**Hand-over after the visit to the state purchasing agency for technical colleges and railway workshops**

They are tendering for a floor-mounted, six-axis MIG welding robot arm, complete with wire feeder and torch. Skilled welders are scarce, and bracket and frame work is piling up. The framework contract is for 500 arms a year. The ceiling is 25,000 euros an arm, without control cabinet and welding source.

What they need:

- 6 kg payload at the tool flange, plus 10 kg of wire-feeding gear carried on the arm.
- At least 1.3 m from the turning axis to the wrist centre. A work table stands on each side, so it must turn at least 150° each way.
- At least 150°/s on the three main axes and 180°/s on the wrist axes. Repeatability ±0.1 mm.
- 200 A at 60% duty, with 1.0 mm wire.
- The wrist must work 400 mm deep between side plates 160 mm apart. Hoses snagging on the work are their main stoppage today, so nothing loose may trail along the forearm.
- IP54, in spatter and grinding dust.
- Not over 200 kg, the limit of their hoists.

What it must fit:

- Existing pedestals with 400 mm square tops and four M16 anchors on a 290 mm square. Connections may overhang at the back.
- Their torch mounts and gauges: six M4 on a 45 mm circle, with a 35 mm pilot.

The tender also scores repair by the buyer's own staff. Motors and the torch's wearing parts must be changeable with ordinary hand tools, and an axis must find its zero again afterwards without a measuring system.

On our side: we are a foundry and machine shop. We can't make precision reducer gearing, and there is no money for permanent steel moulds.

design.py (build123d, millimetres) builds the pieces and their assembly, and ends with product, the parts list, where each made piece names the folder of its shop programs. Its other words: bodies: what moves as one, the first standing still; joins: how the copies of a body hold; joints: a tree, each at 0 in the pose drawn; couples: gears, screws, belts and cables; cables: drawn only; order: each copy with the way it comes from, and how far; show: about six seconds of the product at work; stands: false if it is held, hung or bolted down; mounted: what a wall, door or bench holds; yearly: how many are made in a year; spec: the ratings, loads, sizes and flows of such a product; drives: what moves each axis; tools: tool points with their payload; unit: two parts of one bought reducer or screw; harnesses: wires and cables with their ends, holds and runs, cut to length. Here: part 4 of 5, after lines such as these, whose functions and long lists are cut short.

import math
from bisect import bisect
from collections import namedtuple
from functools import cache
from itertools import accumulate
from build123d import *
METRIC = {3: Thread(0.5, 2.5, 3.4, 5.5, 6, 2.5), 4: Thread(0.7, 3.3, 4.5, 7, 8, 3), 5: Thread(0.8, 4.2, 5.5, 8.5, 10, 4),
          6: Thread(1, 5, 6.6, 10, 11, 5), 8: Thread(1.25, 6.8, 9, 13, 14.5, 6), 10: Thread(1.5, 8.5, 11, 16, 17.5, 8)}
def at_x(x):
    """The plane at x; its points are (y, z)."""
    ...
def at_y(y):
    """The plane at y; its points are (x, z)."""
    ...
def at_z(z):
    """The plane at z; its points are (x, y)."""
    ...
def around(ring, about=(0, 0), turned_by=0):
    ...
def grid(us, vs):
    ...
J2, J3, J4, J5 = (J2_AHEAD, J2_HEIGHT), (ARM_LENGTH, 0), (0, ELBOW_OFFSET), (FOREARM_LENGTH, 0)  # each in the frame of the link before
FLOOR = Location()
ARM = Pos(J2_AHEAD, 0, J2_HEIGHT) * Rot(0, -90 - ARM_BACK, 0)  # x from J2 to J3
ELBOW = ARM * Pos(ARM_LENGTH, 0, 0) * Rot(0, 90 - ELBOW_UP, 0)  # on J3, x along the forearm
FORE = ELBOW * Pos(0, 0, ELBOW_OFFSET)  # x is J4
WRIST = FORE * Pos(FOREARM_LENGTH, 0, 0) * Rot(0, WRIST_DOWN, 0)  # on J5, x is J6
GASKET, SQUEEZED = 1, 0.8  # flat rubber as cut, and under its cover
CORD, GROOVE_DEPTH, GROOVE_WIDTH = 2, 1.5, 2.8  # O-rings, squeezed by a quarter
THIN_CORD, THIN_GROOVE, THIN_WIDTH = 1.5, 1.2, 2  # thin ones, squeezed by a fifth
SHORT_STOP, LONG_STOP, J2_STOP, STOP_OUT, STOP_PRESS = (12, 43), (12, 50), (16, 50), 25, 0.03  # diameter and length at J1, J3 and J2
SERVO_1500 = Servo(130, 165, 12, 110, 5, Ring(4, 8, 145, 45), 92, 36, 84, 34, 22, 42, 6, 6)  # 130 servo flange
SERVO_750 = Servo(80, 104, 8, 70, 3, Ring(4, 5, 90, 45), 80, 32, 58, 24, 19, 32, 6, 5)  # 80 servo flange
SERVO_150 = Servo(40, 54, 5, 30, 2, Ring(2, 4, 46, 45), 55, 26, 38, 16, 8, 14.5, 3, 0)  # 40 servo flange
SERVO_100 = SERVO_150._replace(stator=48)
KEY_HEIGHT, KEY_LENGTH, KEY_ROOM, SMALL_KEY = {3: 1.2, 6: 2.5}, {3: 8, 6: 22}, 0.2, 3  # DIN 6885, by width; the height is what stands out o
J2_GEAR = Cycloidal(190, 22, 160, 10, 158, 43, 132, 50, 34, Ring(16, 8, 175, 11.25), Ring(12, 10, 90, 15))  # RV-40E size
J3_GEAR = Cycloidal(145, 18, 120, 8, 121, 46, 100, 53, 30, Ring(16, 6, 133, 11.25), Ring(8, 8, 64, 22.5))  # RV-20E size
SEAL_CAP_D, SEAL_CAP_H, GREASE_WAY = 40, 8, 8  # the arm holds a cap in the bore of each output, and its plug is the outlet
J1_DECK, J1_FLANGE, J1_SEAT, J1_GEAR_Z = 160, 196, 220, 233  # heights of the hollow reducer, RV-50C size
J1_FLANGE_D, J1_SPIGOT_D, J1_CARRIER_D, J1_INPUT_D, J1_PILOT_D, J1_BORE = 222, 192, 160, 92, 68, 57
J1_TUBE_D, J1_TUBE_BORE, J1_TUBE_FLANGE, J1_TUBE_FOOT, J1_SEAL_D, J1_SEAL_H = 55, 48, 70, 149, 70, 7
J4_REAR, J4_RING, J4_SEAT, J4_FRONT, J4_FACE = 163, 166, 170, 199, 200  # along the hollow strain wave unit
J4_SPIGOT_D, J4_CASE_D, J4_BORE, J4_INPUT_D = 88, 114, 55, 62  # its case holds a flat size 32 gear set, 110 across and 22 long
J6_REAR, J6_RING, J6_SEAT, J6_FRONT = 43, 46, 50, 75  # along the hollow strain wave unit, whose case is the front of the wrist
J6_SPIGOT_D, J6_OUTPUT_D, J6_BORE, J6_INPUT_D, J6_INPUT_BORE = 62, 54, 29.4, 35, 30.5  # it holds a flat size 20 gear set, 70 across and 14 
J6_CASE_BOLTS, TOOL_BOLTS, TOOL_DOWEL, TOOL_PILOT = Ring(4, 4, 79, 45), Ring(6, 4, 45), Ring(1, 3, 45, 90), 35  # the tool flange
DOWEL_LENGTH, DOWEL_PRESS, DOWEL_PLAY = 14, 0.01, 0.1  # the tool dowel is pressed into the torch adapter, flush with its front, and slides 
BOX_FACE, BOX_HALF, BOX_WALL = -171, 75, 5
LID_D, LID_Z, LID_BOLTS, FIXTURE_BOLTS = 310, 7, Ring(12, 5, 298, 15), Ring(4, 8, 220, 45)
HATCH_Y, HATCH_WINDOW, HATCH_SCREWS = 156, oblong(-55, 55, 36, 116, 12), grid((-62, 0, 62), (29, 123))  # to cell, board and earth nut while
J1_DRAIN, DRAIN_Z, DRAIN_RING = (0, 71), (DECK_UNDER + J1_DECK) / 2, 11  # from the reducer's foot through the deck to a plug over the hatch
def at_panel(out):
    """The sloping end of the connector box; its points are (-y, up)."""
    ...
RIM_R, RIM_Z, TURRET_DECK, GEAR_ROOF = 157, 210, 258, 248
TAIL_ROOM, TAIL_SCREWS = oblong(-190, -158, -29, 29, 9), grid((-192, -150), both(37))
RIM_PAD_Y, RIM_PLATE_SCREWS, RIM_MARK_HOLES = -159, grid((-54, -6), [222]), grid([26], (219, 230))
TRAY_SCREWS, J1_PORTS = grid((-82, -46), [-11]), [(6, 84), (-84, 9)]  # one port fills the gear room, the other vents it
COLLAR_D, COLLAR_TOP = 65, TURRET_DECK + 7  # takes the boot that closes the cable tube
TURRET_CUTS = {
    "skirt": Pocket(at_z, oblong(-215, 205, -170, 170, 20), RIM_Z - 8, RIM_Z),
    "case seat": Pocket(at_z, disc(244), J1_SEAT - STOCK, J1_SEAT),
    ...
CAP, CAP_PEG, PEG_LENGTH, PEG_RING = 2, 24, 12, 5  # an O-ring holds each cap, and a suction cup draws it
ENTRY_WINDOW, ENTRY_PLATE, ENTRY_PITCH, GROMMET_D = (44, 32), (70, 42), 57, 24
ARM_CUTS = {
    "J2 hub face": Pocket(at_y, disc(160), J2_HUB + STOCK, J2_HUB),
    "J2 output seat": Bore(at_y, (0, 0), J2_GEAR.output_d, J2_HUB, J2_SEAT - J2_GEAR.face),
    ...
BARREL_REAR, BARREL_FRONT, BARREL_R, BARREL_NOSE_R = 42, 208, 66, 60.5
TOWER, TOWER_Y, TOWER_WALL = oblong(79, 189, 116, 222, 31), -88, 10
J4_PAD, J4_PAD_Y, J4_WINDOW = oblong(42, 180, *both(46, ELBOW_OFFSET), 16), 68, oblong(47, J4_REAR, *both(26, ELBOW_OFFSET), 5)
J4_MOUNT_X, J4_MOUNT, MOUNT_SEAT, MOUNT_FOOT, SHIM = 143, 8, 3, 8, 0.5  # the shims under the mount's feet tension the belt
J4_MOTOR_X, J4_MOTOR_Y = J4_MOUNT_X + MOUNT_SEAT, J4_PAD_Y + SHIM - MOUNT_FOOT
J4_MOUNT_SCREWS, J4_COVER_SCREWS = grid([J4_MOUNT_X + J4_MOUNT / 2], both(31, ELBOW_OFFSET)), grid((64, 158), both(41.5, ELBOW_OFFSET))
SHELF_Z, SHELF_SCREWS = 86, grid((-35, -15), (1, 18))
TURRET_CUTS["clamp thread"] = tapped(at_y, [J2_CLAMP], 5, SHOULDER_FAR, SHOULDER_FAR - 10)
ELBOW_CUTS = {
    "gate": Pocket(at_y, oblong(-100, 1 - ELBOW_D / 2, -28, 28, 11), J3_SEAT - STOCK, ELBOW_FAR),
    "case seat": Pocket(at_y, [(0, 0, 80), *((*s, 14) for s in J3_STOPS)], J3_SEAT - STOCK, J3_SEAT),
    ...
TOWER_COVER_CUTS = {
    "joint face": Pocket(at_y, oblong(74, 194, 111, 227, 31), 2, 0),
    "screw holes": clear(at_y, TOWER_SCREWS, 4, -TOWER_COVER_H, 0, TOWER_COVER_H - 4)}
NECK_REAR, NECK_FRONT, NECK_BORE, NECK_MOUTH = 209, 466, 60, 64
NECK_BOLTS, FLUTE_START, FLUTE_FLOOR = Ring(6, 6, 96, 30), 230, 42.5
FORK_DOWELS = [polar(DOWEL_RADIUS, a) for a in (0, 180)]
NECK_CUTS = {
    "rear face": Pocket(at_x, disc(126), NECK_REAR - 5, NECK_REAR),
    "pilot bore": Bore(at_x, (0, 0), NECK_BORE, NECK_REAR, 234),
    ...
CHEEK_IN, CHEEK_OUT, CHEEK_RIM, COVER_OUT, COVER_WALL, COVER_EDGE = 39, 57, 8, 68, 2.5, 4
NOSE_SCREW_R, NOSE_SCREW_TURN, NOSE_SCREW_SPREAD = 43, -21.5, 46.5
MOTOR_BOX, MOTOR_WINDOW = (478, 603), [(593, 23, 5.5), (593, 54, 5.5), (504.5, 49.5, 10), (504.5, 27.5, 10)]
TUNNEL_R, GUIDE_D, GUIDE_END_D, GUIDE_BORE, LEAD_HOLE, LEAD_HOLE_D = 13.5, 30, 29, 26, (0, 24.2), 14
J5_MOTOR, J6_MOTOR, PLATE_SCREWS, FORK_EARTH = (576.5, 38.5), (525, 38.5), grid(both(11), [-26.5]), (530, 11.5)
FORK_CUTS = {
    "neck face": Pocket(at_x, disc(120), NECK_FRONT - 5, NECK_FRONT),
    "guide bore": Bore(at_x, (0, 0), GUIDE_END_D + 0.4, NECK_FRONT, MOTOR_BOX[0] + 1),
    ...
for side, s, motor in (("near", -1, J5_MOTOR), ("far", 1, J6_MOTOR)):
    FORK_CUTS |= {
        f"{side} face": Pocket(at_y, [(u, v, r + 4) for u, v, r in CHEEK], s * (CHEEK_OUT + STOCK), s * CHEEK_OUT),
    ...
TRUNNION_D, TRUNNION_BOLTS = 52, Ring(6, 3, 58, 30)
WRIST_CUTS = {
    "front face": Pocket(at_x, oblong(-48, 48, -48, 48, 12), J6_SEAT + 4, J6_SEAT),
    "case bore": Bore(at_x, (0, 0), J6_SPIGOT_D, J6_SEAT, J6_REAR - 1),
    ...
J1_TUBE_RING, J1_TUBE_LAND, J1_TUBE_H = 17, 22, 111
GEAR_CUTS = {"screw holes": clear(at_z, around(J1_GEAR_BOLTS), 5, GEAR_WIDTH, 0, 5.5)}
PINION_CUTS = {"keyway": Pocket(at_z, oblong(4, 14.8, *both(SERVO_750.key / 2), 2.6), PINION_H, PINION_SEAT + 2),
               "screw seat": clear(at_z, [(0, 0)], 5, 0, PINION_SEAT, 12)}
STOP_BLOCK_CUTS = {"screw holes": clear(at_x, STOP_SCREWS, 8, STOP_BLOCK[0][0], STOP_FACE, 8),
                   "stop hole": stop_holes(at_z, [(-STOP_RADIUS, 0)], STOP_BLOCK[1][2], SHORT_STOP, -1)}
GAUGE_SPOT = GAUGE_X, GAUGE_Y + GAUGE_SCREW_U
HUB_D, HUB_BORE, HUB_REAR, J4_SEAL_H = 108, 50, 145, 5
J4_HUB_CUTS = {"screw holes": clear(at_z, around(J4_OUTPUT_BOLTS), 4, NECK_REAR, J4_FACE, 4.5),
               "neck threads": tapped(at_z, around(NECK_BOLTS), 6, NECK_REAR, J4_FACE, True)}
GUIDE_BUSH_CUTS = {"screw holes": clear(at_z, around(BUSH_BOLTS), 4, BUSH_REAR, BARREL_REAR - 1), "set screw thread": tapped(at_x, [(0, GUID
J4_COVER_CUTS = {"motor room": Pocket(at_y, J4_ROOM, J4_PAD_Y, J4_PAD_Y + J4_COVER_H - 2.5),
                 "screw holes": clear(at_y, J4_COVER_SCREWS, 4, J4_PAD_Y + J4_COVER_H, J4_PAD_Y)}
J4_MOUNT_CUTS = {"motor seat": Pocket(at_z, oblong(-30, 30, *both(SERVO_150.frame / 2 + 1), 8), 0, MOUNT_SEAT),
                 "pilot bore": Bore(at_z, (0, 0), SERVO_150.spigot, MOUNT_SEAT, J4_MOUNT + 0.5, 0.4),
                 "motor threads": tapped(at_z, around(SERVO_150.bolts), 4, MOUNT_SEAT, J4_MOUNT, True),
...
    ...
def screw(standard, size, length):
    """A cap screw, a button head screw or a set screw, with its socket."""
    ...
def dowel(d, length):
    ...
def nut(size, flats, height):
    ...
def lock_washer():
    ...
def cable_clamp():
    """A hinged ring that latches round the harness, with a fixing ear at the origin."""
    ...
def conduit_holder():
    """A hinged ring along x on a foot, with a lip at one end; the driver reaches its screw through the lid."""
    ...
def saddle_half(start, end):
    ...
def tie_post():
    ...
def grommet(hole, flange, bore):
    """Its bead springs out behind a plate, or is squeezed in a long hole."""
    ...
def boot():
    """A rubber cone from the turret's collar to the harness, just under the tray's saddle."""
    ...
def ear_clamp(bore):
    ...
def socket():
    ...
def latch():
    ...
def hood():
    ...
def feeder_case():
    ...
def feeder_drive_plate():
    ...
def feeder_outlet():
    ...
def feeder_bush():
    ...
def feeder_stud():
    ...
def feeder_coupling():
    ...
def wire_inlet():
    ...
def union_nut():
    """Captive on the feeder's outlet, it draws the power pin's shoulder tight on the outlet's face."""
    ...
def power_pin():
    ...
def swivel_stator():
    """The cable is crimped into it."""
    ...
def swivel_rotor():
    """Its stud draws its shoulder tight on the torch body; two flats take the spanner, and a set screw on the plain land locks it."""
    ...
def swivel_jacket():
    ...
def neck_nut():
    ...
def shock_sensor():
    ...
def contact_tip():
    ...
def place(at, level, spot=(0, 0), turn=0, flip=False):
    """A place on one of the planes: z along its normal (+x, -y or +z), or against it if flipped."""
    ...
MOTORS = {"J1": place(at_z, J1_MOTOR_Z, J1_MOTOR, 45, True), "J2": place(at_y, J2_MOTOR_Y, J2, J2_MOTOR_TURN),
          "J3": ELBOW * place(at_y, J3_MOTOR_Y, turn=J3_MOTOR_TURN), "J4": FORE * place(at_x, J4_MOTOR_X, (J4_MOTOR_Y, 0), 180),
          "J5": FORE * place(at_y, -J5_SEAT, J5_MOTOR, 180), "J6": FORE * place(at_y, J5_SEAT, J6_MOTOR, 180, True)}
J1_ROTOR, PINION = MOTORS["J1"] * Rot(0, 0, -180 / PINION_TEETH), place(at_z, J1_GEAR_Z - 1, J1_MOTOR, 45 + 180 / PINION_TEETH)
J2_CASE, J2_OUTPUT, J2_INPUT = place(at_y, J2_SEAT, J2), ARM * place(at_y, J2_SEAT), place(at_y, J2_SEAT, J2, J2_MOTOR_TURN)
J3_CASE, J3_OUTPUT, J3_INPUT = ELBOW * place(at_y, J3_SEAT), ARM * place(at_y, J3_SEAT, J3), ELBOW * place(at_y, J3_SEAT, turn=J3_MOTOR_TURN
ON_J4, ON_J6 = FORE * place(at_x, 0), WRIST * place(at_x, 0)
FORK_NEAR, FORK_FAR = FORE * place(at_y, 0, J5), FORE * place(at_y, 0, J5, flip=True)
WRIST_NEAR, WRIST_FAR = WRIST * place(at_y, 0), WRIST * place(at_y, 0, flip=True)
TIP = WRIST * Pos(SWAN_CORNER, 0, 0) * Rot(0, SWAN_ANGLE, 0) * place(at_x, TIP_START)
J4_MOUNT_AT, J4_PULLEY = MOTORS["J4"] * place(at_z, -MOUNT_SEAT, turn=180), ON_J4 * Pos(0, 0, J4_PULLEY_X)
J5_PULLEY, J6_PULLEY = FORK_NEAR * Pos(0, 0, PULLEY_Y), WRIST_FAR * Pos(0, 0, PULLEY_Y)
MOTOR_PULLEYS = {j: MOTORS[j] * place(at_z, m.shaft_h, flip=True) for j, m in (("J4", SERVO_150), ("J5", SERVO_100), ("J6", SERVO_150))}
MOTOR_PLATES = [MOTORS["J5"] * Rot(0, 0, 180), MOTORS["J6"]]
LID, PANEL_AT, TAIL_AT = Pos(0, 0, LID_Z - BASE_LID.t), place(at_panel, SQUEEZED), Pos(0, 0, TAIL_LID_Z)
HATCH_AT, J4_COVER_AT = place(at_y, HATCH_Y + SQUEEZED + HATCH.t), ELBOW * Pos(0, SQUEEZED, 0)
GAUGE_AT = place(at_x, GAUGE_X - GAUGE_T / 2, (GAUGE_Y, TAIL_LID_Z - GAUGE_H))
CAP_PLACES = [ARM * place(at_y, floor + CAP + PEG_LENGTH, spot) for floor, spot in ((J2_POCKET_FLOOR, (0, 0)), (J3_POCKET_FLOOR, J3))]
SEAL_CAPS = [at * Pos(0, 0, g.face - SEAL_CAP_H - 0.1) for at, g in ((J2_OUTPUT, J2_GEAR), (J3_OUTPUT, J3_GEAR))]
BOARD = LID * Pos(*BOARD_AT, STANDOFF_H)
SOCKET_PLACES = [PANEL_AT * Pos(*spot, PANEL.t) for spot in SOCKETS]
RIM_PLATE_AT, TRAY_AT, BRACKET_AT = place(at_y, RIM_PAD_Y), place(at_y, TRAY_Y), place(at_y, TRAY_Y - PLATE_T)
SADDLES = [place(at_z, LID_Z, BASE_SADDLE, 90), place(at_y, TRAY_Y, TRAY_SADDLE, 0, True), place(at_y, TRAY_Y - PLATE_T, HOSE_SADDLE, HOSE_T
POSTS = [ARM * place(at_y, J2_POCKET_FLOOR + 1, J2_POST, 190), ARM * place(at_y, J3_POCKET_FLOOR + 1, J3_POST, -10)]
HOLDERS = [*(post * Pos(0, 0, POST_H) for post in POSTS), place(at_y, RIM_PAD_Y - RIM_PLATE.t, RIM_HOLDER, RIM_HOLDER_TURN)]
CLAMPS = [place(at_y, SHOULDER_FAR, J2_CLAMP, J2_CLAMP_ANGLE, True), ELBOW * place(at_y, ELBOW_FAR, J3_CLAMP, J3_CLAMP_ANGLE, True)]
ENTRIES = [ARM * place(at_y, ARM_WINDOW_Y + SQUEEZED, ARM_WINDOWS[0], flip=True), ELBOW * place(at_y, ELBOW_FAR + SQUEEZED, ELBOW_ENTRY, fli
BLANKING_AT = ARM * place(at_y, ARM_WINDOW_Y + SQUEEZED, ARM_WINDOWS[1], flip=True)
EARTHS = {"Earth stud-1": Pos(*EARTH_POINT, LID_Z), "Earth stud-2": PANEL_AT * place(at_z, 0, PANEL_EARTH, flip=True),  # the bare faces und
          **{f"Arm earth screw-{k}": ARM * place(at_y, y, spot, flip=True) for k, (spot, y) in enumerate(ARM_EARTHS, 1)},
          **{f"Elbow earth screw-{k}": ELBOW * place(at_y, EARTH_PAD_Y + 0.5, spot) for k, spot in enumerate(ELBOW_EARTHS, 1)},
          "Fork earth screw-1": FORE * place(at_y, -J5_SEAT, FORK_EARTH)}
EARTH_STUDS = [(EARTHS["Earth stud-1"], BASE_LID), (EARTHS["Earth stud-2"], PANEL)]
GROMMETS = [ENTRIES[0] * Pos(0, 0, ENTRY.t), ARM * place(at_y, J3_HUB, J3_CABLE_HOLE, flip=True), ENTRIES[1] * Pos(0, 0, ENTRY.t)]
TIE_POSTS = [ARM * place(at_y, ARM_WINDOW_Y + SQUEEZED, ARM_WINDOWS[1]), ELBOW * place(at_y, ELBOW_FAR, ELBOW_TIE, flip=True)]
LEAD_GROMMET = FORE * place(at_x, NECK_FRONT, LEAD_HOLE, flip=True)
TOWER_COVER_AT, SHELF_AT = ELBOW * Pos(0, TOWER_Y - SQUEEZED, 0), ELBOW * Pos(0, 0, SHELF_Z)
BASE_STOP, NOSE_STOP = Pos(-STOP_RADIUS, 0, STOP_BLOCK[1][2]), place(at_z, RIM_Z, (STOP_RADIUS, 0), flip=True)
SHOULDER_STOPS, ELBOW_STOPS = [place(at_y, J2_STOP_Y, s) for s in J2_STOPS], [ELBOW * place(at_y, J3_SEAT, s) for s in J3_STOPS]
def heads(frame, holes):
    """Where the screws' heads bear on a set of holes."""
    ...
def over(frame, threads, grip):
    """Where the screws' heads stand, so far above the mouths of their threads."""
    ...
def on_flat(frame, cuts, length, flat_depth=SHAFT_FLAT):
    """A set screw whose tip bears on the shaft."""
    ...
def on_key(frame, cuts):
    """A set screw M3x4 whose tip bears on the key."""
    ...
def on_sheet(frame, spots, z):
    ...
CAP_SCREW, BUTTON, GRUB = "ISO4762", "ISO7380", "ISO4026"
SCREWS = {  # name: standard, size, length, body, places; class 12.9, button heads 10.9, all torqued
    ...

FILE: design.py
    "Socket screw": (CAP_SCREW, 3, 8, "base", [h for at in SOCKET_PLACES for h in heads(at, SOCKET_CUTS["screw holes"])]),
    "Stop block screw": (CAP_SCREW, 8, 35, "base", heads(FLOOR, STOP_BLOCK_CUTS["screw holes"])),
    "J1 case screw": (CAP_SCREW, 8, 35, "turret", heads(FLOOR, J1_CASE_CUTS["screw holes"])),
    "Centre gear screw": (CAP_SCREW, 5, 16, "J1 input", heads(Pos(0, 0, J1_GEAR_Z), GEAR_CUTS["screw holes"])),
    "Pinion screw": (CAP_SCREW, 5, 35, "J1 rotor", heads(PINION, PINION_CUTS["screw seat"])),
    "J1 motor screw": (CAP_SCREW, 5, 16, "turret", heads(MOTORS["J1"], servo_cuts(SERVO_750)["flange holes"])),
    "J1 grease plug": (GRUB, 8, 8, "turret", on_sheet(FLOOR, J1_PORTS, TURRET_DECK)),
    "Tail lid screw": (BUTTON, 4, 10, "turret", on_sheet(TAIL_AT, TAIL_SCREWS, TAIL_LID.t)),
    "Gauge screw": (BUTTON, 3, 8, "turret", on_sheet(TAIL_AT, [GAUGE_SPOT], TAIL_LID.t)),
    "Rim plate screw": (BUTTON, 5, 10, "turret", on_sheet(RIM_PLATE_AT, RIM_PLATE_SCREWS, RIM_PLATE.t)),
    "Rim holder screw": (CAP_SCREW, 5, 8, "turret", heads(HOLDERS[2], CONDUIT_CUTS["screw hole"])),
    "Tray screw": (CAP_SCREW, 5, 12, "turret", on_sheet(FLOOR, TRAY_SCREWS, TURRET_DECK + PLATE_T)),
    "Bracket screw": (BUTTON, 5, 10, "turret", [place(at_y, TRAY_Y, spot, flip=True) for spot in BRACKET_SCREWS]),
    "Tray saddle screw": (CAP_SCREW, 4, 30, "turret", [h for at in SADDLES[1:] for h in heads(at, SADDLE_CUTS["screw holes"])]),
    "J2 case screw": (CAP_SCREW, 8, 25, "turret", heads(J2_CASE, case_cuts(J2_GEAR)["screw holes"])),
    "J2 motor screw": (CAP_SCREW, 8, 25, "turret", heads(MOTORS["J2"], servo_cuts(SERVO_1500)["flange holes"])),
    "J2 input screw": (CAP_SCREW, 6, 35, "J2 rotor", over(MOTORS["J2"], rotor_cuts(SERVO_1500)["end thread"], INPUT_WEB)),
    "J2 grease plug": (GRUB, 8, 8, "turret", heads(FLOOR, TURRET_CUTS["J2 grease inlet"])),
    "J2 clamp screw": (CAP_SCREW, 5, 12, "turret", heads(CLAMPS[0], EAR_CUTS["screw hole"])),
    "J2 hub screw": (CAP_SCREW, 10, 25, "lower arm", heads(ARM, ARM_CUTS["J2 hub holes"])),
    "J3 hub screw": (CAP_SCREW, 8, 20, "lower arm", heads(ARM, ARM_CUTS["J3 hub holes"])),
    "Window screw": (BUTTON, 4, 10, "lower arm", over(ARM, ARM_CUTS["window threads"], SQUEEZED + ENTRY.t)[:2]),
    "Blanking screw": (BUTTON, 4, 10, "lower arm", over(ARM, ARM_CUTS["window threads"], SQUEEZED + ENTRY.t)[2:]),
    "Post screw": (CAP_SCREW, 5, 60, "lower arm", [h for at in HOLDERS[:2] for h in heads(at, CONDUIT_CUTS["screw hole"])]),
    "J3 case screw": (CAP_SCREW, 6, 25, "elbow", heads(J3_CASE, case_cuts(J3_GEAR)["screw holes"])),
    "J3 motor screw": (CAP_SCREW, 5, 16, "elbow", heads(MOTORS["J3"], servo_cuts(SERVO_750)["flange holes"])),
    "J3 input screw": (CAP_SCREW, 5, 35, "J3 rotor", over(MOTORS["J3"], rotor_cuts(SERVO_750)["end thread"], INPUT_WEB)),
    "J3 grease plug": (GRUB, 8, 8, "elbow", heads(ELBOW, ELBOW_CUTS["grease inlet"])),
    "J3 clamp screw": (CAP_SCREW, 5, 12, "elbow", heads(CLAMPS[1], EAR_CUTS["screw hole"])),
    "Entry screw": (BUTTON, 4, 10, "elbow", over(ELBOW, ELBOW_CUTS["entry threads"], SQUEEZED + ENTRY.t)),
    "J4 case screw": (CAP_SCREW, 4, 30, "elbow", heads(ON_J4, J4_CASE_CUTS["screw holes"])),
    "J4 pulley screw": (GRUB, 3, 4, "J4 input", on_key(J4_PULLEY, pulley_cuts(81))),
    "J4 motor screw": (CAP_SCREW, 4, 10, "elbow", heads(MOTORS["J4"], servo_cuts(SERVO_150)["flange holes"])),
    "J4 shaft screw": (GRUB, 3, 4, "J4 rotor", on_key(MOTOR_PULLEYS["J4"], pulley_cuts(40))),
    "J4 mount screw": (CAP_SCREW, 4, 20, "elbow", heads(J4_MOUNT_AT, J4_MOUNT_CUTS["foot holes"])),
    "J4 cover screw": (CAP_SCREW, 4, 25, "elbow", heads(J4_COVER_AT, J4_COVER_CUTS["screw holes"])),
    "Guide screw": (GRUB, 4, 6, "elbow", on_flat(ON_J4, GUIDE_BUSH_CUTS, 6, 1.2)),
    "Bush screw": (BUTTON, 4, 10, "elbow", heads(ON_J4, GUIDE_BUSH_CUTS["screw holes"])),
    "Elbow cover screw": (CAP_SCREW, 4, 12, "elbow", heads(TOWER_COVER_AT, TOWER_COVER_CUTS["screw holes"])),
    "Shelf screw": (CAP_SCREW, 6, 16, "elbow", on_sheet(SHELF_AT, SHELF_SCREWS, SHEET_T + PLATE_T)),
    "Feeder screw": (BUTTON, 6, 45, "elbow", over(ELBOW, FEEDER_CUTS["foot threads"], FEEDER_Z[0] - SHELF_Z + FEEDER_BUSH_FLANGE + FEEDER_WASHER[2])),
    "Drive plate screw": (CAP_SCREW, 4, 10, "elbow", heads(ELBOW, DRIVE_PLATE_CUTS["screw holes"])),
    "J4 hub screw": (CAP_SCREW, 4, 12, "forearm", heads(ON_J4, J4_HUB_CUTS["screw holes"])),
    "Neck screw": (CAP_SCREW, 6, 30, "forearm", over(ON_J4, J4_HUB_CUTS["neck threads"], FLUTE_START - NECK_REAR)),
    "Fork screw": (CAP_SCREW, 5, 20, "forearm", over(FORE, NECK_CUTS["fork threads"], MOTOR_BOX[0] - NECK_FRONT)),
    "Fork plug": (GRUB, 10, 8, "forearm", heads(FORE, FORK_CUTS["driver holes"])),
    "J5 case screw": (CAP_SCREW, 3, 10, "forearm", heads(FORK_NEAR, HOUSING_CUTS["screw holes"])),
    "Housing screw": (CAP_SCREW, 3, 10, "forearm", heads(FORK_FAR, HOUSING_CUTS["screw holes"])),
    **{f"{j} motor screw": (CAP_SCREW, 4, 10, "forearm", heads(MOTORS[j], servo_cuts(SERVO_100)["flange holes"])) for j in ("J5", "J6")},
    **{f"{j} shaft screw": (GRUB, 3, 4, f"{j} rotor", on_key(MOTOR_PULLEYS[j], pulley_cuts(23))) for j in ("J5", "J6")},
    **{f"{j} plate screw": (CAP_SCREW, 4, 12, "forearm", over(FORE, FORK_CUTS[f"{side} plate threads"], MOTOR_PLATE.t)) for j, side in (("J5", "near"), ("J6", "far"))},
    "Near cover screw": (CAP_SCREW, 3, 12, "forearm", heads(FORE, cheek_cover_cuts(-1)["screw holes"])),
    "Far cover screw": (CAP_SCREW, 3, 12, "forearm", heads(FORE, cheek_cover_cuts(1)["screw holes"])),
    "J5 pulley screw": (GRUB, 3, 4, "J5 input", on_key(J5_PULLEY, pulley_cuts(30))),
    "J5 output screw": (CAP_SCREW, 3, 20, "wrist", heads(WRIST_NEAR, J5_OUTPUT_CUTS["screw holes"])),
    "Trunnion screw": (CAP_SCREW, 3, 10, "wrist", heads(WRIST_FAR, TRUNNION_CUTS["screw holes"])),
    "J6 case screw": (CAP_SCREW, 4, 30, "wrist", heads(ON_J6, J6_CASE_CUTS["screw holes"])),
    **{f"J6 {side} grease plug": (GRUB, 5, 6, "wrist", over(WRIST, WRIST_CUTS[f"{side} grease port"], -0.5)) for side in ("upper", "lower")},
    "J6 pulley screw": (GRUB, 3, 4, "mitre shaft", on_key(J6_PULLEY, pulley_cuts(23))),
    "Mitre screw": (GRUB, 3, 4, "mitre shaft", on_key(WRIST_FAR, MITRE_CUTS)),
    "Crown screw": (GRUB, 3, 4, "J6 input", on_key(ON_J6, CROWN_CUTS)),
    "Tool screw": (CAP_SCREW, 4, 12, "flange", heads(ON_J6, ADAPTER_CUTS["screw holes"])),
    "Sensor screw": (CAP_SCREW, 3, 16, "flange", heads(ON_J6, SENSOR_CUTS["screw holes"])),
    "Holder screw": (CAP_SCREW, 3, 12, "flange", heads(ON_J6, HOLDER_CUTS["screw holes"])),
    "Swivel screw": (GRUB, 4, 5, "flange", on_flat(ON_J6, BODY_CUTS, 5, 0.2)),
    "Grip screw": (GRUB, 5, 5, "flange", on_flat(ON_J6, HOLDER_CUTS, 5)),
    **{name: (CAP_SCREW, 4, 8, link, [at * Pos(0, 0, LOCK_WASHER + RING_LUG) for copy, at in EARTHS.items() if copy.startswith(name)])
       for name, link in (("Arm earth screw", "lower arm"), ("Elbow earth screw", "elbow"), ("Fork earth screw", "forearm"))}}


def screws(name):
    *size, _, places = SCREWS[name]
    return [at * screw(*size) for at in places]


if __name__ == "__main__":
    assembly = Compound(children=[
        FLOOR * make_base(),  # Base-1
        LID * make_base_lid(),  # Base lid-1
        Pos(0, 0, LID_Z) * make_lid_gasket(),  # Lid gasket-1
        *[LID * Pos(*BOARD_AT) * Pos(*spot) * tube(4.2, 3, STANDOFF_H) for spot in BOARD_HOLES],  # Standoff
        *[at * Pos(0, 0, -sheet.t) * dowel(4, 12) for at, sheet in EARTH_STUDS],  # Earth stud
        *[at * lock_washer() for at in EARTHS.values()],  # Earth lock washer
        *[at * Pos(0, 0, LOCK_WASHER + RING_LUG) * nut(4, 7, 3.2) for at, _ in EARTH_STUDS],  # Earth nut
        place(at_y, HATCH_Y + GASKET) * make_hatch_gasket(),  # Hatch gasket-1
        HATCH_AT * make_hatch(),  # Hatch-1
        place(at_x, BOX_FACE + SQUEEZED - GASKET) * make_box_gasket(),  # Box gasket-1
        BOARD * make_encoder_board(),  # Encoder board-1
        FLOOR * make_connector_box(),  # Connector box-1
        place(at_panel, 0) * make_panel_gasket(),  # Panel gasket-1
        PANEL_AT * make_panel(),  # Panel-1
        *[at * socket() for at in SOCKET_PLACES],  # Socket
        *[at * latch() for at in SOCKET_PLACES],  # Socket latch
        *[at * hood() for at in SOCKET_PLACES],  # Plug hood
        FLOOR * make_stop_block(),  # Stop block-1
        *[at * Pos(0, 0, STOP_OUT - SHORT_STOP[1]) * make_short_stop_pin() for at in (BASE_STOP, NOSE_STOP)],  # Short stop pin
        *[at * Pos(0, 0, STOP_OUT - J2_STOP[1]) * make_j2_stop_pin() for at in SHOULDER_STOPS],  # J2 stop pin
        *[at * Pos(0, 0, STOP_OUT - LONG_STOP[1]) * make_long_stop_pin() for at in ELBOW_STOPS],  # Long stop pin
        *[at * make_buffer() for at in (BASE_STOP, NOSE_STOP, *ELBOW_STOPS)],  # Buffer
        *[at * make_j2_buffer() for at in SHOULDER_STOPS],  # J2 buffer
        *[at * saddle_half(0, SADDLE_AXIS) for at in SADDLES],  # Saddle clamp
        *[at * saddle_half(SADDLE_AXIS, SADDLE_H) for at in SADDLES],  # Saddle cap
        Pos(0, 0, J1_TUBE_FOOT) * make_cable_tube(),  # Cable tube-1
        Pos(0, 0, J1_TUBE_FOOT + J1_TUBE_RING) * o_ring(J1_BORE),  # Tube O-ring-1
        Pos(*J1_DRAIN, J1_DECK - THIN_GROOVE / 2) * o_ring(DRAIN_RING, THIN_CORD, 0),  # Drain O-ring-1
        FLOOR * j1_carrier(),  # J1 reducer carrier-1
        FLOOR * j1_case(),  # J1 reducer case-1
        FLOOR * j1_input(),  # J1 reducer input-1
        Pos(0, 0, J1_SEAT + 5) * o_ring(J1_SPIGOT_D),  # J1 O-ring-1
        Pos(0, 0, J1_GEAR_Z) * make_centre_gear(),  # Centre gear-1
        PINION * make_pinion(),  # Pinion-1
        Pos(0, 0, GEAR_ROOF) * lip_seal(J1_TUBE_D, J1_SEAL_D, J1_SEAL_H),  # J1 lip seal-1
        FLOOR * make_turret(),  # Turret-1
        FLOOR * boot(),  # J1 boot-1

        place(at_z, TURRET_DECK + 1.5, turn=-30) * ear_clamp(COLLAR_D + 2 * BOOT_WALL - 0.8),  # Boot clamp-1
        place(at_z, BOOT_TOP - 7, BOOT_MOUTH, 90) * ear_clamp(TRUNK_D + 2 * BOOT_WALL - 0.4),  # Boot neck clamp-1
        *[MOTORS[j] * servo_stator(SERVO_750) for j in ("J1", "J3")],  # Stator 750 W
        *[at * servo_rotor(SERVO_750) for at in (J1_ROTOR, MOTORS["J3"])],  # Rotor 750 W
        *[MOTORS[j] * servo_brake(SERVO_750) for j in ("J1", "J3")],  # Brake 750 W
        *[MOTORS[j] * servo_encoder(SERVO_750) for j in ("J1", "J3")],  # Encoder 750 W
        *[MOTORS[j] * Pos(0, 0, THIN_GROOVE / 2) * o_ring(SERVO_750.spigot, THIN_CORD, 0) for j in ("J1", "J3")],  # Motor O-ring 70
        TAIL_AT * make_tail_lid(),  # Tail lid-1
        GAUGE_AT * make_gauge_plate(),  # Gauge plate-1
        RIM_PLATE_AT * make_rim_plate(),  # Rim plate-1
        TRAY_AT * make_hose_tray(),  # Hose tray-1
        BRACKET_AT * make_hose_bracket(),  # Hose bracket-1
        *[at * cable_clamp() for at in CLAMPS],  # Cable clamp
        J2_CASE * cycloidal_case(J2_GEAR),  # J2 reducer case-1
        J2_OUTPUT * cycloidal_output(J2_GEAR),  # J2 reducer output-1
        J2_INPUT * cycloidal_input(J2_GEAR, SERVO_1500, J2_SHAFT_END),  # J2 reducer input-1
        J2_CASE * Pos(0, 0, -J2_GEAR.spigot / 2) * o_ring(J2_GEAR.spigot_d),  # J2 O-ring-1
        MOTORS["J2"] * servo_stator(SERVO_1500),  # Stator 1500 W-1
        MOTORS["J2"] * servo_rotor(SERVO_1500),  # Rotor 1500 W-1
        MOTORS["J2"] * servo_brake(SERVO_1500),  # Brake 1500 W-1
        MOTORS["J2"] * servo_encoder(SERVO_1500),  # Encoder 1500 W-1
        MOTORS["J2"] * Pos(0, 0, THIN_GROOVE / 2) * o_ring(SERVO_1500.spigot, THIN_CORD, 0),  # Motor O-ring 110-1
        ARM * make_lower_arm(),  # Lower arm-1
        CAP_PLACES[0] * make_j2_cap(),  # J2 cap-1
        CAP_PLACES[1] * make_j3_cap(),  # J3 cap-1
        *[at * Pos(0, 0, PEG_RING) * o_ring(CAP_PEG) for at in CAP_PLACES],  # Cap O-ring
        *[at * make_seal_cap() for at in SEAL_CAPS],  # Seal cap
        *[at * Pos(0, 0, SEAL_CAP_H / 2) * o_ring(SEAL_CAP_D) for at in SEAL_CAPS],  # Seal cap O-ring
        *[at * make_post() for at in POSTS],  # Post
        *[at * conduit_holder() for at in HOLDERS],  # Conduit holder
        *[at * make_entry_plate() for at in ENTRIES],  # Entry plate
        *[at * Pos(0, 0, -SQUEEZED) * make_entry_gasket() for at in (*ENTRIES, BLANKING_AT)],  # Entry gasket
        BLANKING_AT * make_blanking_plate(),  # Blanking plate-1
        *[at * grommet(GROMMET_D, 30, ARM_BUNDLE_D) for at in GROMMETS[:2]],  # Grommet
        GROMMETS[2] * grommet(GROMMET_D, 30, ELBOW_BUNDLE_D),  # Elbow grommet-1
        *[at * tie_post() for at in TIE_POSTS],  # Tie post
        J3_CASE * cycloidal_case(J3_GEAR),  # J3 reducer case-1
        J3_OUTPUT * cycloidal_output(J3_GEAR),  # J3 reducer output-1
        J3_INPUT * cycloidal_input(J3_GEAR, SERVO_750, J3_SHAFT_END),  # J3 reducer input-1
        J3_CASE * Pos(0, 0, -J3_GEAR.spigot / 2) * o_ring(J3_GEAR.spigot_d),  # J3 O-ring-1
        ELBOW * make_elbow(),  # Elbow-1
        ELBOW * place(at_y, TOWER_Y) * make_elbow_gasket(),  # Elbow gasket-1
        TOWER_COVER_AT * make_elbow_cover(),  # Elbow cover-1
        ON_J4 * j4_case(),  # J4 reducer case-1
        ON_J4 * j4_output(),  # J4 reducer output-1
        ON_J4 * j4_input(),  # J4 reducer input-1
        ON_J4 * Pos(0, 0, J4_RING) * o_ring(J4_SPIGOT_D),  # J4 O-ring-1
        ON_J4 * Pos(0, 0, BARREL_FRONT - J4_SEAL_H - 1) * lip_seal(HUB_D, J4_CASE_D + 1, J4_SEAL_H),  # J4 lip seal-1
        J4_PULLEY * make_pulley_81(),  # Pulley 81-1
        MOTOR_PULLEYS["J4"] * make_pulley_40(),  # Pulley 40-1
        J4_PULLEY * belt((0, 0), 81, (J4_MOTOR_Y, 0), 40),  # J4 belt-1
        *[MOTORS[j] * servo_stator(SERVO_150) for j in ("J4", "J6")],  # Stator 150 W
        *[MOTORS[j] * servo_rotor(SERVO_150) for j in ("J4", "J6")],  # Rotor 150 W
        *[MOTORS[j] * servo_brake(SERVO_150) for j in ("J4", "J6")],  # Brake 150 W
        *[MOTORS[j] * servo_encoder(SERVO_150) for j in ("J4", "J6")],  # Encoder 150 W
        J4_MOUNT_AT * make_j4_motor_mount(),  # J4 motor mount-1
        *[ELBOW * place(at_y, J4_PAD_Y + SHIM, spot) * tube(8, 4.1, SHIM) for spot in J4_MOUNT_SCREWS],  # Shim
        ELBOW * place(at_y, J4_PAD_Y + GASKET) * make_j4_gasket(),  # J4 gasket-1
        J4_COVER_AT * make_j4_motor_cover(),  # J4 motor cover-1
        ON_J4 * make_guide_bush(),  # Guide bush-1
        ON_J4 * Pos(0, 0, BARREL_REAR) * make_guide_tube(),  # Guide tube-1
        SHELF_AT * make_feeder_shelf(),  # Feeder shelf-1
        SHELF_AT * Pos(0, 0, SHEET_T) * make_shelf_arm(),  # Shelf arm-1
        *[at * feeder_bush() for at in on_sheet(SHELF_AT, grid(FEEDER_BOLT_X, RAIL_Y), 0)],  # Feeder bush
        *[at * tube(*FEEDER_WASHER) for at in on_sheet(SHELF_AT, grid(FEEDER_BOLT_X, RAIL_Y), -FEEDER_BUSH_FLANGE - FEEDER_WASHER[2])],  # Feeder washer
        *[ELBOW * Pos(0, y, 0) * make_feeder_rail() for y in RAIL_Y],  # Feeder rail
        ELBOW * feeder_case(),  # Feeder case-1
        ELBOW * feeder_drive_plate(),  # Feeder drive plate-1
        ELBOW * feeder_outlet(),  # Feeder outlet-1
        *[at * feeder_stud() for at in heads(ELBOW, FEEDER_CUTS["stud threads"])],  # Feeder stud
        *[at * feeder_coupling() for port in ("purge air inlet", "gas inlet") for at in heads(ELBOW, FEEDER_CUTS[port])],  # Gas coupling
        *[at * feeder_coupling() for end in ("front", "rear") for at in heads(ELBOW, FEEDER_CUTS[f"{end} water port"])],  # Water coupling
        heads(ELBOW, FEEDER_CUTS["wire inlet"])[0] * wire_inlet(),  # Wire inlet-1
        ELBOW * union_nut(),  # Feeder collar-1
        ON_J4 * power_pin(),  # Power pin-1
        *[at * Pos(0, 0, z) * o_ring(GAS_SPIGOT, THIN_CORD, THIN_GROOVE) for at, z in ((ON_J4, PIN_RING), (ON_J6, STUD_RING))],  # Gas O-ring
        ON_J4 * make_j4_hub(),  # J4 hub-1
        FORE * make_forearm_neck(),  # Forearm neck-1
        *[ON_J4 * Pos(*spot, NECK_FRONT - 6.5) * dowel(5, 12) for spot in FORK_DOWELS],  # Fork dowel
        FORE * make_fork(),  # Fork-1
        LEAD_GROMMET * grommet(LEAD_HOLE_D, LEAD_HOLE_D + 1.5, WRIST_BUNDLE_D),  # Lead grommet-1
        MOTORS["J5"] * servo_stator(SERVO_100),  # Stator 100 W-1
        MOTORS["J5"] * servo_rotor(SERVO_100),  # Rotor 100 W-1
        MOTORS["J5"] * servo_brake(SERVO_100),  # Brake 100 W-1
        MOTORS["J5"] * servo_encoder(SERVO_100),  # Encoder 100 W-1
        *[at * make_motor_plate() for at in MOTOR_PLATES],  # Motor plate
        *[at * make_pulley_23() for at in (MOTOR_PULLEYS["J5"], MOTOR_PULLEYS["J6"], J6_PULLEY)],  # Pulley 23
        J5_PULLEY * make_pulley_30(),  # Pulley 30-1
        FORE * place(at_y, -PULLEY_Y) * belt(J5, 30, J5_MOTOR, 23),  # J5 belt-1
        FORE * place(at_y, PULLEY_Y + PULLEY_H) * belt(J5, 23, J6_MOTOR, 23),  # J6 belt-1
        FORK_NEAR * j5_case(),  # J5 reducer case-1
        WRIST_NEAR * j5_output(),  # J5 reducer output-1
        FORK_NEAR * j5_input(),  # J5 reducer input-1
        FORK_FAR * make_bearing_housing(),  # Bearing housing-1
        FORK_FAR * Pos(0, 0, TRUNNION_OUT - 7) * outer_ring(BEARING_6805),  # Wrist bearing outer-1
        FORK_FAR * Pos(0, 0, TRUNNION_OUT - 7) * inner_ring(BEARING_6805),  # Wrist bearing inner-1
        *[FORE * place(at_y, y) * make_cheek_gasket() for y in (-CHEEK_OUT, CHEEK_OUT + GASKET)],  # Cheek gasket
        FORE * make_near_cheek_cover(),  # Near cheek cover-1
        FORE * make_far_cheek_cover(),  # Far cheek cover-1
        *[at * Rot(0, 0, s * NOSE_SCREW_TURN) * make_wrist_cap() for at, s in ((FORK_NEAR, 1), (FORK_FAR, -1))],  # Wrist cap
        WRIST * make_wrist(),  # Wrist-1
        WRIST_FAR * make_trunnion(),  # Trunnion-1
        WRIST_FAR * Pos(0, 0, TRUNNION_RING) * o_ring(TRUNNION_D),  # Trunnion O-ring-1
        WRIST_FAR * Pos(0, 0, MITRE_SEAL_Z) * lip_seal(*MITRE_SEAL),  # Mitre lip seal-1
        *[WRIST_FAR * Pos(0, 0, y) * outer_ring(BEARING_688) for y in (TRUNNION_IN, TRUNNION_OUT - 5)],  # Shaft bearing outer
        *[WRIST_FAR * Pos(0, 0, y) * inner_ring(BEARING_688) for y in (TRUNNION_IN, TRUNNION_OUT - 5)],  # Shaft bearing inner
        WRIST_FAR * make_mitre_shaft(),  # Mitre shaft-1
        *[WRIST_FAR * Pos(0, 0, z) * key(8, 0) for z in MITRE_KEYS],  # Mitre key
        WRIST_FAR * Pos(0, 0, MITRE_FRONT - CIRCLIP_T) * circlip(),  # Mitre circlip-1
        WRIST_FAR * Pos(0, 0, TRUNNION_IN - GEAR_SHIM) * tube(10, 8.05, GEAR_SHIM),  # Pinion shim-1
        ON_J6 * Pos(0, 0, CROWN_SEAT) * tube(J6_INPUT_D - 0.1, J6_INPUT_BORE, GEAR_SHIM),  # Gear shim-1
        WRIST_FAR * mitre_pinion(),  # Mitre pinion-1
        ON_J6 * mitre_crown(),  # Mitre gear-1
        ON_J6 * j6_case(),  # J6 reducer case-1
        ON_J6 * j6_output(),  # J6 reducer output-1
        ON_J6 * j6_input(),  # J6 reducer input-1
        ON_J6 * Pos(0, 0, J6_RING) * o_ring(J6_SPIGOT_D),  # J6 O-ring-1
        ON_J6 * make_wrist_sleeve(),  # Wrist sleeve-1
        ON_J6 * Pos(0, 0, SLEEVE_RING) * o_ring(J6_BORE, THIN_CORD, THIN_GROOVE),  # Sleeve O-ring-1
        ON_J6 * Pos(*around(TOOL_DOWEL)[0], ADAPTER_END - DOWEL_LENGTH) * dowel(TOOL_DOWEL.size, DOWEL_LENGTH),  # Tool dowel-1
        ON_J6 * make_torch_adapter(),  # Torch adapter-1
        ON_J6 * shock_sensor(),  # Shock sensor-1
        ON_J6 * make_torch_holder(),  # Torch holder-1
        ON_J6 * make_torch_grip(),  # Torch grip-1
        ON_J6 * make_torch_cap(),  # Torch cap-1
        ON_J6 * make_torch_body(),  # Torch body-1
        ON_J6 * place(at_x, GAS_BORE / 2 + 0.5, (0, NECK_KEY_Z)) * dowel(*NECK_KEY),  # Neck key-1
        ON_J6 * turned(CUTTING_RING),  # Cutting ring-1
        ON_J6 * neck_nut(),  # Neck nut-1
        WRIST * swan_tube(SWAN_D + 2, SWAN_D, NUT_END + 2, 0),  # Neck sleeve-1
        ON_J6 * swivel_jacket(),  # Swivel jacket-1
        ON_J6 * swivel_stator(),  # Swivel stator-1
        ON_J6 * swivel_rotor(),  # Swivel rotor-1
        WRIST * make_swan_neck(),  # Swan neck-1
        TIP * make_tip_holder(),  # Tip holder-1
        TIP * turned(INSULATOR),  # Insulator-1
        TIP * contact_tip(),  # Contact tip-1
        TIP * make_nozzle(),  # Nozzle-1
        *screws("J1 carrier screw"),  # J1 carrier screw
        *screws("Lid screw"),  # Lid screw
        *screws("Board screw"),  # Board screw
        *screws("Base saddle screw"),  # Base saddle screw
        *screws("Box screw"),  # Box screw
        *screws("Panel screw"),  # Panel screw
        *screws("Socket screw"),  # Socket screw
        *screws("Stop block screw"),  # Stop block screw
        *screws("Deck plug"),  # Deck plug
        *screws("J1 drain plug"),  # J1 drain plug
        *screws("J2 drain plug"),  # J2 drain plug
        *screws("J3 drain plug"),  # J3 drain plug
        *screws("Hatch screw"),  # Hatch screw
        *screws("J1 case screw"),  # J1 case screw
        *screws("Centre gear screw"),  # Centre gear screw
        *screws("Pinion screw"),  # Pinion screw
        *screws("J1 motor screw"),  # J1 motor screw
        *screws("J1 grease plug"),  # J1 grease plug
        *screws("Tail lid screw"),  # Tail lid screw
        *screws("Gauge screw"),  # Gauge screw
        *screws("Rim plate screw"),  # Rim plate screw
        *screws("Rim holder screw"),  # Rim holder screw
        *screws("Tray screw"),  # Tray screw
        *screws("Bracket screw"),  # Bracket screw
        *screws("Tray saddle screw"),  # Tray saddle screw
        *screws("J2 case screw"),  # J2 case screw
        *screws("J2 motor screw"),  # J2 motor screw
        *screws("J2 input screw"),  # J2 input screw
        *screws("J2 grease plug"),  # J2 grease plug
        *screws("J2 clamp screw"),  # J2 clamp screw
        *screws("J2 hub screw"),  # J2 hub screw
        *screws("J3 hub screw"),  # J3 hub screw
        *screws("Window screw"),  # Window screw
        *screws("Blanking screw"),  # Blanking screw
        *screws("Post screw"),  # Post screw
        *screws("J3 case screw"),  # J3 case screw
        *screws("J3 motor screw"),  # J3 motor screw
        *screws("J3 input screw"),  # J3 input screw
        *screws("J3 grease plug"),  # J3 grease plug
        *screws("J3 clamp screw"),  # J3 clamp screw
        *screws("Entry screw"),  # Entry screw
        *screws("J4 case screw"),  # J4 case screw
        *screws("J4 pulley screw"),  # J4 pulley screw
        *screws("J4 motor screw"),  # J4 motor screw
        *screws("J4 shaft screw"),  # J4 shaft screw
        *screws("J4 mount screw"),  # J4 mount screw
        *screws("J4 cover screw"),  # J4 cover screw
        *screws("Bush screw"),  # Bush screw
        *screws("Guide screw"),  # Guide screw
        *screws("Elbow cover screw"),  # Elbow cover screw
        *screws("Shelf screw"),  # Shelf screw
        *screws("Feeder screw"),  # Feeder screw
        *screws("Drive plate screw"),  # Drive plate screw
        *screws("J4 hub screw"),  # J4 hub screw
        *screws("Neck screw"),  # Neck screw
        *screws("Fork screw"),  # Fork screw
        *screws("Fork plug"),  # Fork plug
        *screws("J5 case screw"),  # J5 case screw
        *screws("Housing screw"),  # Housing screw
        *screws("J5 motor screw"),  # J5 motor screw
        *screws("J6 motor screw"),  # J6 motor screw
        *screws("J5 shaft screw"),  # J5 shaft screw
        *screws("J6 shaft screw"),  # J6 shaft screw
        *screws("J5 plate screw"),  # J5 plate screw
        *screws("J6 plate screw"),  # J6 plate screw
        *screws("Near cover screw"),  # Near cover screw
        *screws("Far cover screw"),  # Far cover screw
        *screws("J5 pulley screw"),  # J5 pulley screw
        *screws("J5 output screw"),  # J5 output screw
        *screws("Trunnion screw"),  # Trunnion screw
        *screws("J6 case screw"),  # J6 case screw
        *screws("J6 upper grease plug"),  # J6 upper grease plug
        *screws("J6 lower grease plug"),  # J6 lower grease plug
        *screws("J6 pulley screw"),  # J6 pulley screw
        *screws("Mitre screw"),  # Mitre screw
        *screws("Crown screw"),  # Crown screw
        *screws("Tool screw"),  # Tool screw
        *screws("Sensor screw"),  # Sensor screw
        *screws("Holder screw"),  # Holder screw
        *screws("Swivel screw"),  # Swivel screw
        *screws("Grip screw"),  # Grip screw
        *screws("Arm earth screw"),  # Arm earth screw
        *screws("Elbow earth screw"),  # Elbow earth screw
        *screws("Fork earth screw"),  # Fork earth screw
    ])

# ---------------------------------------------------------------- The product

RED, DARK, BLACK = "#c92a4e paint", "#505251 paint", "black paint"
IRON, CAST_ALUMINIUM, ALUMINIUM, SHEET_STEEL, GEAR_STEEL = "ductile iron", "aluminium A356", "aluminium 6061-T6", "mild steel S235", "alloy steel 42CrMo4"
PLATE_STEEL = "structural steel S355"
MADE = {  # name: material, finish
    "Base": (IRON, DARK), "Turret": (IRON, RED), "Lower arm": (IRON, RED),
    "Connector box": (CAST_ALUMINIUM, DARK), "Elbow": (CAST_ALUMINIUM, RED), "Elbow cover": (CAST_ALUMINIUM, DARK),
    "Forearm neck": (CAST_ALUMINIUM, RED), "Fork": (CAST_ALUMINIUM, RED), "Wrist": (CAST_ALUMINIUM, DARK),
    "Near cheek cover": (ALUMINIUM, RED), "Far cheek cover": (ALUMINIUM, RED), "J4 motor cover": (ALUMINIUM, DARK), "J4 motor mount": (ALUMINIUM, "aluminium"),
    "J2 cap": (ALUMINIUM, RED), "J3 cap": (ALUMINIUM, RED), "Wrist cap": (ALUMINIUM, DARK), "Post": (ALUMINIUM, DARK), "Seal cap": (ALUMINIUM, "aluminium"),
    "Centre gear": (GEAR_STEEL, "steel"), "Pinion": (GEAR_STEEL, "steel"), "Mitre shaft": (GEAR_STEEL, "steel"),
    **{f"{name} stop pin": (GEAR_STEEL, "blackened steel") for name in ("Short", "Long", "J2")},
    "Cable tube": ("steel C45", "blackened steel"), "Trunnion": ("steel C45", "blackened steel"), "Stop block": ("steel C45", DARK), "Gauge plate": ("steel C45", "blackened steel"),
    "J4 hub": ("aluminium 7075-T6", "aluminium"), "Guide bush": (ALUMINIUM, DARK), "Bearing housing": (ALUMINIUM, "aluminium"), "Wrist sleeve": (ALUMINIUM, "aluminium"),
    **{f"Pulley {teeth}": (ALUMINIUM, "aluminium") for teeth in PULLEYS},
    "Base lid": (SHEET_STEEL, "zinc steel"), "Panel": (SHEET_STEEL, DARK), "Tail lid": ("aluminium 5052-H32", RED), "Rim plate": (SHEET_STEEL, DARK),
    "Hose tray": (PLATE_STEEL, DARK), "Hose bracket": (PLATE_STEEL, "#b2b4b1 paint"), "Entry plate": (SHEET_STEEL, DARK), "Blanking plate": (SHEET_STEEL, DARK),
    "Feeder shelf": (PLATE_STEEL, DARK), "Shelf arm": (PLATE_STEEL, DARK), "Hatch": (SHEET_STEEL, DARK), "Motor plate": (SHEET_STEEL, "zinc steel"),
    **{name: ("rubber NBR", "black rubber") for name in ("Cheek gasket", "Elbow gasket", "Panel gasket", "Box gasket", "Lid gasket", "Hatch gasket", "Entry gasket", "J4 gasket", "Buffer", "J2 buffer")},
    "Guide tube": ("acetal (POM)", "black plastic"), "Feeder rail": ("phenolic laminate", "black plastic"), "Encoder board": ("FR4", "green"),
    "Torch adapter": (ALUMINIUM, "aluminium"), "Torch holder": (ALUMINIUM, "aluminium"), **{f"Torch {name}": ("phenolic laminate", "#484a49 plastic") for name in ("grip", "cap")},
    "Torch body": ("brass C360", "brass"), "Swan neck": ("copper", "copper"), "Tip holder": ("brass C360", "brass"), "Nozzle": ("copper", "chrome")}


def point(frame, *xyz):
    return [round(c, 3) for c in (frame * Pos(*xyz)).position]


def way(frame, *xyz):
    return [round(c, 5) for c in (frame * Pos(*xyz)).position - frame.position]


def threads(cuts):
    return [{"male": False, "d": h.d, "pitch": METRIC[h.d].pitch, "from": point(at, 0, 0, 0), "to": point(at, 0, 0, -abs(h.end - h.mouth))}
            for h in cuts.values() if "tapped" in h.kind for at in heads(FLOOR, h)]


def thread(d, pitch, start, end, male=True):
    return {"threads": [{"male": male, "d": d, "pitch": pitch, "from": list(start), "to": list(end)}]}


def bought(name, finish, grams, material="steel", cuts=None):
    return {"bought": name, "finish": finish, "material": material, "grams": grams, **({"threads": threads(cuts)} if cuts else {})}


def servo_pieces(m, watts, torque, grams):
    name = f"AC servo motor 200 V {watts} W {torque} N m, 5000 rpm at most, {m.frame} frame, shaft {m.shaft} cut to {m.shaft_h} long, with oil seal on the shaft, 24 V brake and multi-turn absolute encoder"
    return {f"Stator {watts} W": bought(name, BLACK, grams[0]), f"Rotor {watts} W": bought(name, "steel", grams[1], cuts=rotor_cuts(m)),
            f"Brake {watts} W": bought(name, DARK, grams[2]), f"Encoder {watts} W": bought(name, "black plastic", grams[3], "PBT-GF30")}


def reducer_pieces(joint, name, grams, output_holes=None, input_holes=None, output="output"):
    return {f"{joint} reducer case": bought(name, DARK, grams[0]), f"{joint} reducer {output}": bought(name, "blackened steel", grams[1], cuts=output_holes),
            f"{joint} reducer input": bought(name, "steel", grams[2], cuts=input_holes)}


def bearing_pieces(where, number, bearing, grams):
    name = f"deep groove ball bearing {number}-2RS, {bearing[0]}x{bearing[2]}x{bearing[3]}, with two rubber seals, greased for life"
    return {f"{where} bearing {ring}": bought(name, "steel", g) for ring, g in zip(("inner", "outer"), grams)}


FEEDER = "robot wire feeder, four rolls, 24 V 80 W, with gas valve and control socket"
OUTLET = "torch outlet of a wire feeder, with its insulated captive collar"
CONNECTOR = "heavy-duty connector Han 25 D, 25 contacts and earth, 10 A 250 V, coded, in a Han 16 A housing with latch and hood"
SWIVEL = "rotary power connector of a through-arm MIG cable, 350 A, in an insulating jacket tested to 1 kV, with sealed gas and wire bore and two signal slip rings"


def fine_threads(*runs):
    def along_z(d, start, end, male, pitch=FINE_PITCH):
        return thread(d, pitch, (0, 0, start), (0, 0, end), male)["threads"][0]

    return {"threads": [along_z(*run) for run in runs]}


STEM_RUN, NOZZLE_RUN, STUD_RUN = (STEM_THREAD, TIP_COLLAR + RUN_OUT, STEM_THREAD_END), (NOZZLE_THREAD, NOZZLE_REAR + RUN_OUT, INSULATOR_END), (STUD_D, BODY_REAR, STUD_END)
UNION_RUN = UNION_THREAD, OUTLET_FACE + 1, UNION_END
CAP_RUN, NUT_RUN, SOCKET_RUN = CAP_THREAD_HOLE[2:4] + (GRIP_END,), (UNION_THREAD, NUT_REAR, BODY_END), SOCKET_THREAD[2:5]

PLANNED = {"Tip holder": fine_threads((*STEM_RUN, True), (*SOCKET_RUN, False, TORCH_PITCH)), "Nozzle": fine_threads((*NOZZLE_RUN, False)),
           "Torch body": fine_threads((*STUD_RUN, False, TORCH_PITCH), (*NUT_RUN, True, UNION_PITCH)),
           "Torch grip": fine_threads((*CAP_RUN, True, TORCH_PITCH)), "Torch cap": fine_threads((*CAP_RUN, False, TORCH_PITCH)),
           "Swan neck": thread(SWAN_D, TORCH_PITCH, *(point(WRIST.inverse() * TIP, 0, 0, z) for z in (1, TIP_SOCKET)))}
PIECES = {
    **{name: {"folder": name.lower().replace(" ", "_"), "material": material, "finish": finish, **PLANNED.get(name, {})} for name, (material, finish) in MADE.items()},
    **{name: {"bought": f"{standard} M{size}x{length}"} for name, (standard, size, length, *_) in SCREWS.items()},
    **servo_pieces(SERVO_1500, 1500, 4.78, (4700, 1700, 1600, 250)), **servo_pieces(SERVO_750, 750, 2.39, (1650, 650, 600, 100)),
    **servo_pieces(SERVO_150, 150, 0.48, (340, 120, 170, 30)), **servo_pieces(SERVO_100, 100, 0.32, (280, 100, 170, 30)),
    **reducer_pieces("J1", "hollow cycloidal reducer, RV-50C size, ratio 32.54, with angular contact bearings, oil seal and a grease outlet in its foot", (6300, 7500, 800), J1_CARRIER_CUTS, J1_INPUT_CUTS, "carrier"),
    **reducer_pieces("J2", "cycloidal reducer, RV-40E size, ratio 164, with angular contact bearings and oil seal", (3700, 5600, 250), output_cuts(J2_GEAR)),
    **reducer_pieces("J3", "cycloidal reducer, RV-20E size, ratio 149, with angular contact bearings and oil seal", (1900, 2800, 150), output_cuts(J3_GEAR)),
    **reducer_pieces("J4", f"strain wave reducer built to order round a flat size 32 gear set, ratio 50, bore {J4_BORE}, with crossed roller bearing", (1150, 420, 220), J4_OUTPUT_CUTS),
    **reducer_pieces("J5", "flat strain wave reducer, size 17, ratio 100, 16 N m rated, 37 peak, with crossed roller bearing", (100, 280, 70)),
    **reducer_pieces("J6", f"strain wave reducer built to order round a flat size 20 gear set, ratio 50, bore {J6_BORE}, open input, with crossed roller bearing", (430, 210, 90), J6_OUTPUT_CUTS),
    "Mitre pinion": bought("ground spiral mitre gear, left hand, module 1.5, 32 teeth, keyed bore 8", "steel", 75, cuts=MITRE_CUTS),
    "Mitre gear": bought(f"ground spiral mitre ring gear, right hand, module 1.5, 32 teeth, keyed bore {J6_INPUT_D}", "steel", 100, cuts=CROWN_CUTS),
    "Mitre key": bought(f"parallel key DIN 6885 A3x3x{KEY_LENGTH[SMALL_KEY]}", "steel", 0.5), "Mitre circlip": {**bought("circlip DIN 471 8x0.8", "blackened steel", 0.2, "spring steel"), "flexible": True},
    "Pinion shim": bought(f"shim ring 8x10x{GEAR_SHIM}", "steel", 0.06), "Gear shim": bought(f"shim ring {J6_INPUT_BORE}x{J6_INPUT_D}x{GEAR_SHIM}", "steel", 0.5),
    "Mitre lip seal": bought("radial shaft seal {}x{}x{}".format(*MITRE_SEAL), "black rubber", 1, "rubber NBR"),
    **{f"{j} belt": bought(f"toothed belt HTD {length}-3M-6", "black rubber", length // 60, "rubber CR") for j, length in (("J4", 309), ("J5", 396), ("J6", 486))},
    **bearing_pieces("Wrist", 6805, BEARING_6805, (7, 15)), **bearing_pieces("Shaft", 688, BEARING_688, (1.2, 2.8)),
    **{name: {"bought": f"ORING {pilot - 2 * GROOVE_DEPTH:g}x{CORD}"} for name, pilot in (
        ("J1 O-ring", J1_SPIGOT_D), ("J2 O-ring", J2_GEAR.spigot_d), ("J3 O-ring", J3_GEAR.spigot_d), ("J4 O-ring", J4_SPIGOT_D), ("J6 O-ring", J6_SPIGOT_D),
        ("Trunnion O-ring", TRUNNION_D), ("Tube O-ring", J1_BORE), ("Cap O-ring", CAP_PEG), ("Seal cap O-ring", SEAL_CAP_D))},
    **{name: {"bought": f"ORING {root:g}x{THIN_CORD}"} for name, root in (
        ("Motor O-ring 70", SERVO_750.spigot), ("Motor O-ring 110", SERVO_1500.spigot), ("Sleeve O-ring", SLEEVE_ROOT), ("Drain O-ring", DRAIN_RING), ("Gas O-ring", 7.5))},
    "J1 boot": bought(f"cable boot {COLLAR_D} to {TRUNK_D}", "black rubber", 20, "rubber CR"),
    "Boot clamp": bought("ear clamp 68, hose clip", "steel", 6, "stainless steel 304"), "Boot neck clamp": bought("ear clamp 18, hose clip", "steel", 2, "stainless steel 304"),
    "Shim": bought(f"shim ring DIN 988 4x8x{SHIM}", "steel", 0.1), "Feeder washer": bought("large washer ISO 7093 M6", "zinc steel", 2.8),
    "Feeder bush": bought("insulating flanged bush M6 of glass-epoxy laminate G10", "black plastic", 1.5, "FR4"),
    "J1 lip seal": bought("radial shaft seal 55x70x7", "black rubber", 14, "rubber NBR"), "J4 lip seal": bought("thin-section radial shaft seal 108x115x5, made to order", "black rubber", 9, "rubber NBR"),
    "Fork dowel": {"bought": "ISO2338 5x12"}, "Tool dowel": {"bought": f"ISO2338 {TOOL_DOWEL.size}x{DOWEL_LENGTH}"}, "Standoff": {"bought": f"STANDOFF M3x{STANDOFF_H}"},
    "Earth stud": {"bought": "STUD M4x12"}, "Earth nut": {"bought": "ISO4032 M4"}, "Earth lock washer": bought("toothed lock washer DIN 6797 A4.3", "zinc steel", 0.1),
    "Socket": bought(CONNECTOR, "#aab0b6 paint", 110, "aluminium"), "Socket latch": bought(CONNECTOR, "#d6cf48 plastic", 6, "PA6"), "Plug hood": bought(CONNECTOR, "#9aa5b3 paint", 150, "aluminium"),
    "Saddle clamp": bought(f"base of a cable saddle clamp {TRUNK_D}", "black plastic", 8, "PP"), "Saddle cap": bought(f"cap of a cable saddle clamp {TRUNK_D}", "black plastic", 6, "PP"),
    "Cable clamp": bought(f"hinged cable clamp {ARM_BUNDLE_D} with latch and fixing ear", "black plastic", 4, "PA6"),
    "Conduit holder": bought(f"hinged conduit holder, bore {CONDUIT_BORE}", "#484a49 plastic", 12, "PA6"),
    "Tie post": {**bought("cable tie stand-off 24 with M3 steel stud", "black plastic", 3, "PA6"), **thread(3, 0.5, (0, 0, 0), (0, 0, -3))},
    **{name: bought(f"split cable grommet {hole}, bore {bore}", "black rubber", grams, "rubber NBR") for name, hole, bore, grams in (
        ("Grommet", GROMMET_D, ARM_BUNDLE_D, 4), ("Elbow grommet", GROMMET_D, ELBOW_BUNDLE_D, 4), ("Lead grommet", LEAD_HOLE_D, WRIST_BUNDLE_D, 1))},
    "Feeder case": bought(FEEDER, DARK, 3900, "aluminium", FEEDER_CUTS), "Feeder drive plate": bought(FEEDER, "#3c62b4 plastic", 60, "PA6-GF30"),
    "Feeder outlet": {**bought(OUTLET, "brass", 70, "brass"), **thread(10, 1.5, (FEEDER_X[1], *J4), (OUTLET_REAR, *J4))},
    "Feeder collar": {**bought(OUTLET, "#484a49 plastic", 25, "brass"), **thread(UNION_THREAD, UNION_PITCH, *((x, *J4) for x in UNION_RUN[1:]), False)},
    "Feeder stud": {**bought("terminal stud M8", "chrome", 12, "brass"), **thread(8, 1.25, (0, 0, 0), (0, 0, -8))},
    "Gas coupling": {**bought("push-in gas coupling M8", "#2f7fd6 plastic", 12, "brass"), **thread(8, 1.25, (0, 0, 0), (0, 0, -8))},
    "Water coupling": {**bought("self-closing water coupling M8", "#b3202a plastic", 12, "brass"), **thread(8, 1.25, (0, 0, 0), (0, 0, -8))},  # idle with this air-cooled torch
    "Wire inlet": {**bought("wire conduit socket M8", "brass", 8, "brass"), **thread(8, 1.25, (0, 0, 0), (0, 0, -8))},
    "Power pin": {**bought("power pin M16x1.5 of a through-arm MIG cable, crimped on, with insulating sleeve", "#484a49 plastic", 70, "brass"), **fine_threads((*UNION_RUN, True, UNION_PITCH))},
    "Swivel stator": bought(SWIVEL, "brass", 55, "brass"), "Swivel rotor": {**bought(SWIVEL, "brass", 55, "brass"), **fine_threads((*STUD_RUN, True, TORCH_PITCH))},
    "Swivel jacket": bought(SWIVEL, "#484a49 plastic", 8, "PPS-GF40"),
    "Neck nut": {**bought("union nut ISO 8434-1 L10, M16x1.5", "brass", 20, "brass"), **fine_threads((UNION_THREAD, NUT_REAR, BODY_END + 1.5, False, UNION_PITCH))},
    "Cutting ring": bought("cutting ring ISO 8434-1 L10", "brass", 3, "brass"), "Neck key": {"bought": "ISO2338 {}x{}".format(*NECK_KEY)},
    "Neck sleeve": bought("insulating sleeve 10x1 of glass braid and silicone, 250 C, 4 kV", "#484a49 plastic", 4, "silicone"),
    "Insulator": {**bought("nozzle insulator of glass-bonded mica in a brass shell, 500 C, M10x0.75 in, M13x0.75 out", "brass", 9, "ceramic"), **fine_threads((*STEM_RUN, False), (*NOZZLE_RUN, True))},
    "Shock sensor": bought("hollow torch shock sensor 58, trips at 30 N", DARK, 330, "aluminium", SENSOR_CUTS),
    "Contact tip": {**bought("MIG contact tip M6x28 for 1.0 wire", "copper", 9, "copper"), **thread(TIP_THREAD, 1, (0, 0, TIP_STEM), (0, 0, TIP_STEM - 6))}}
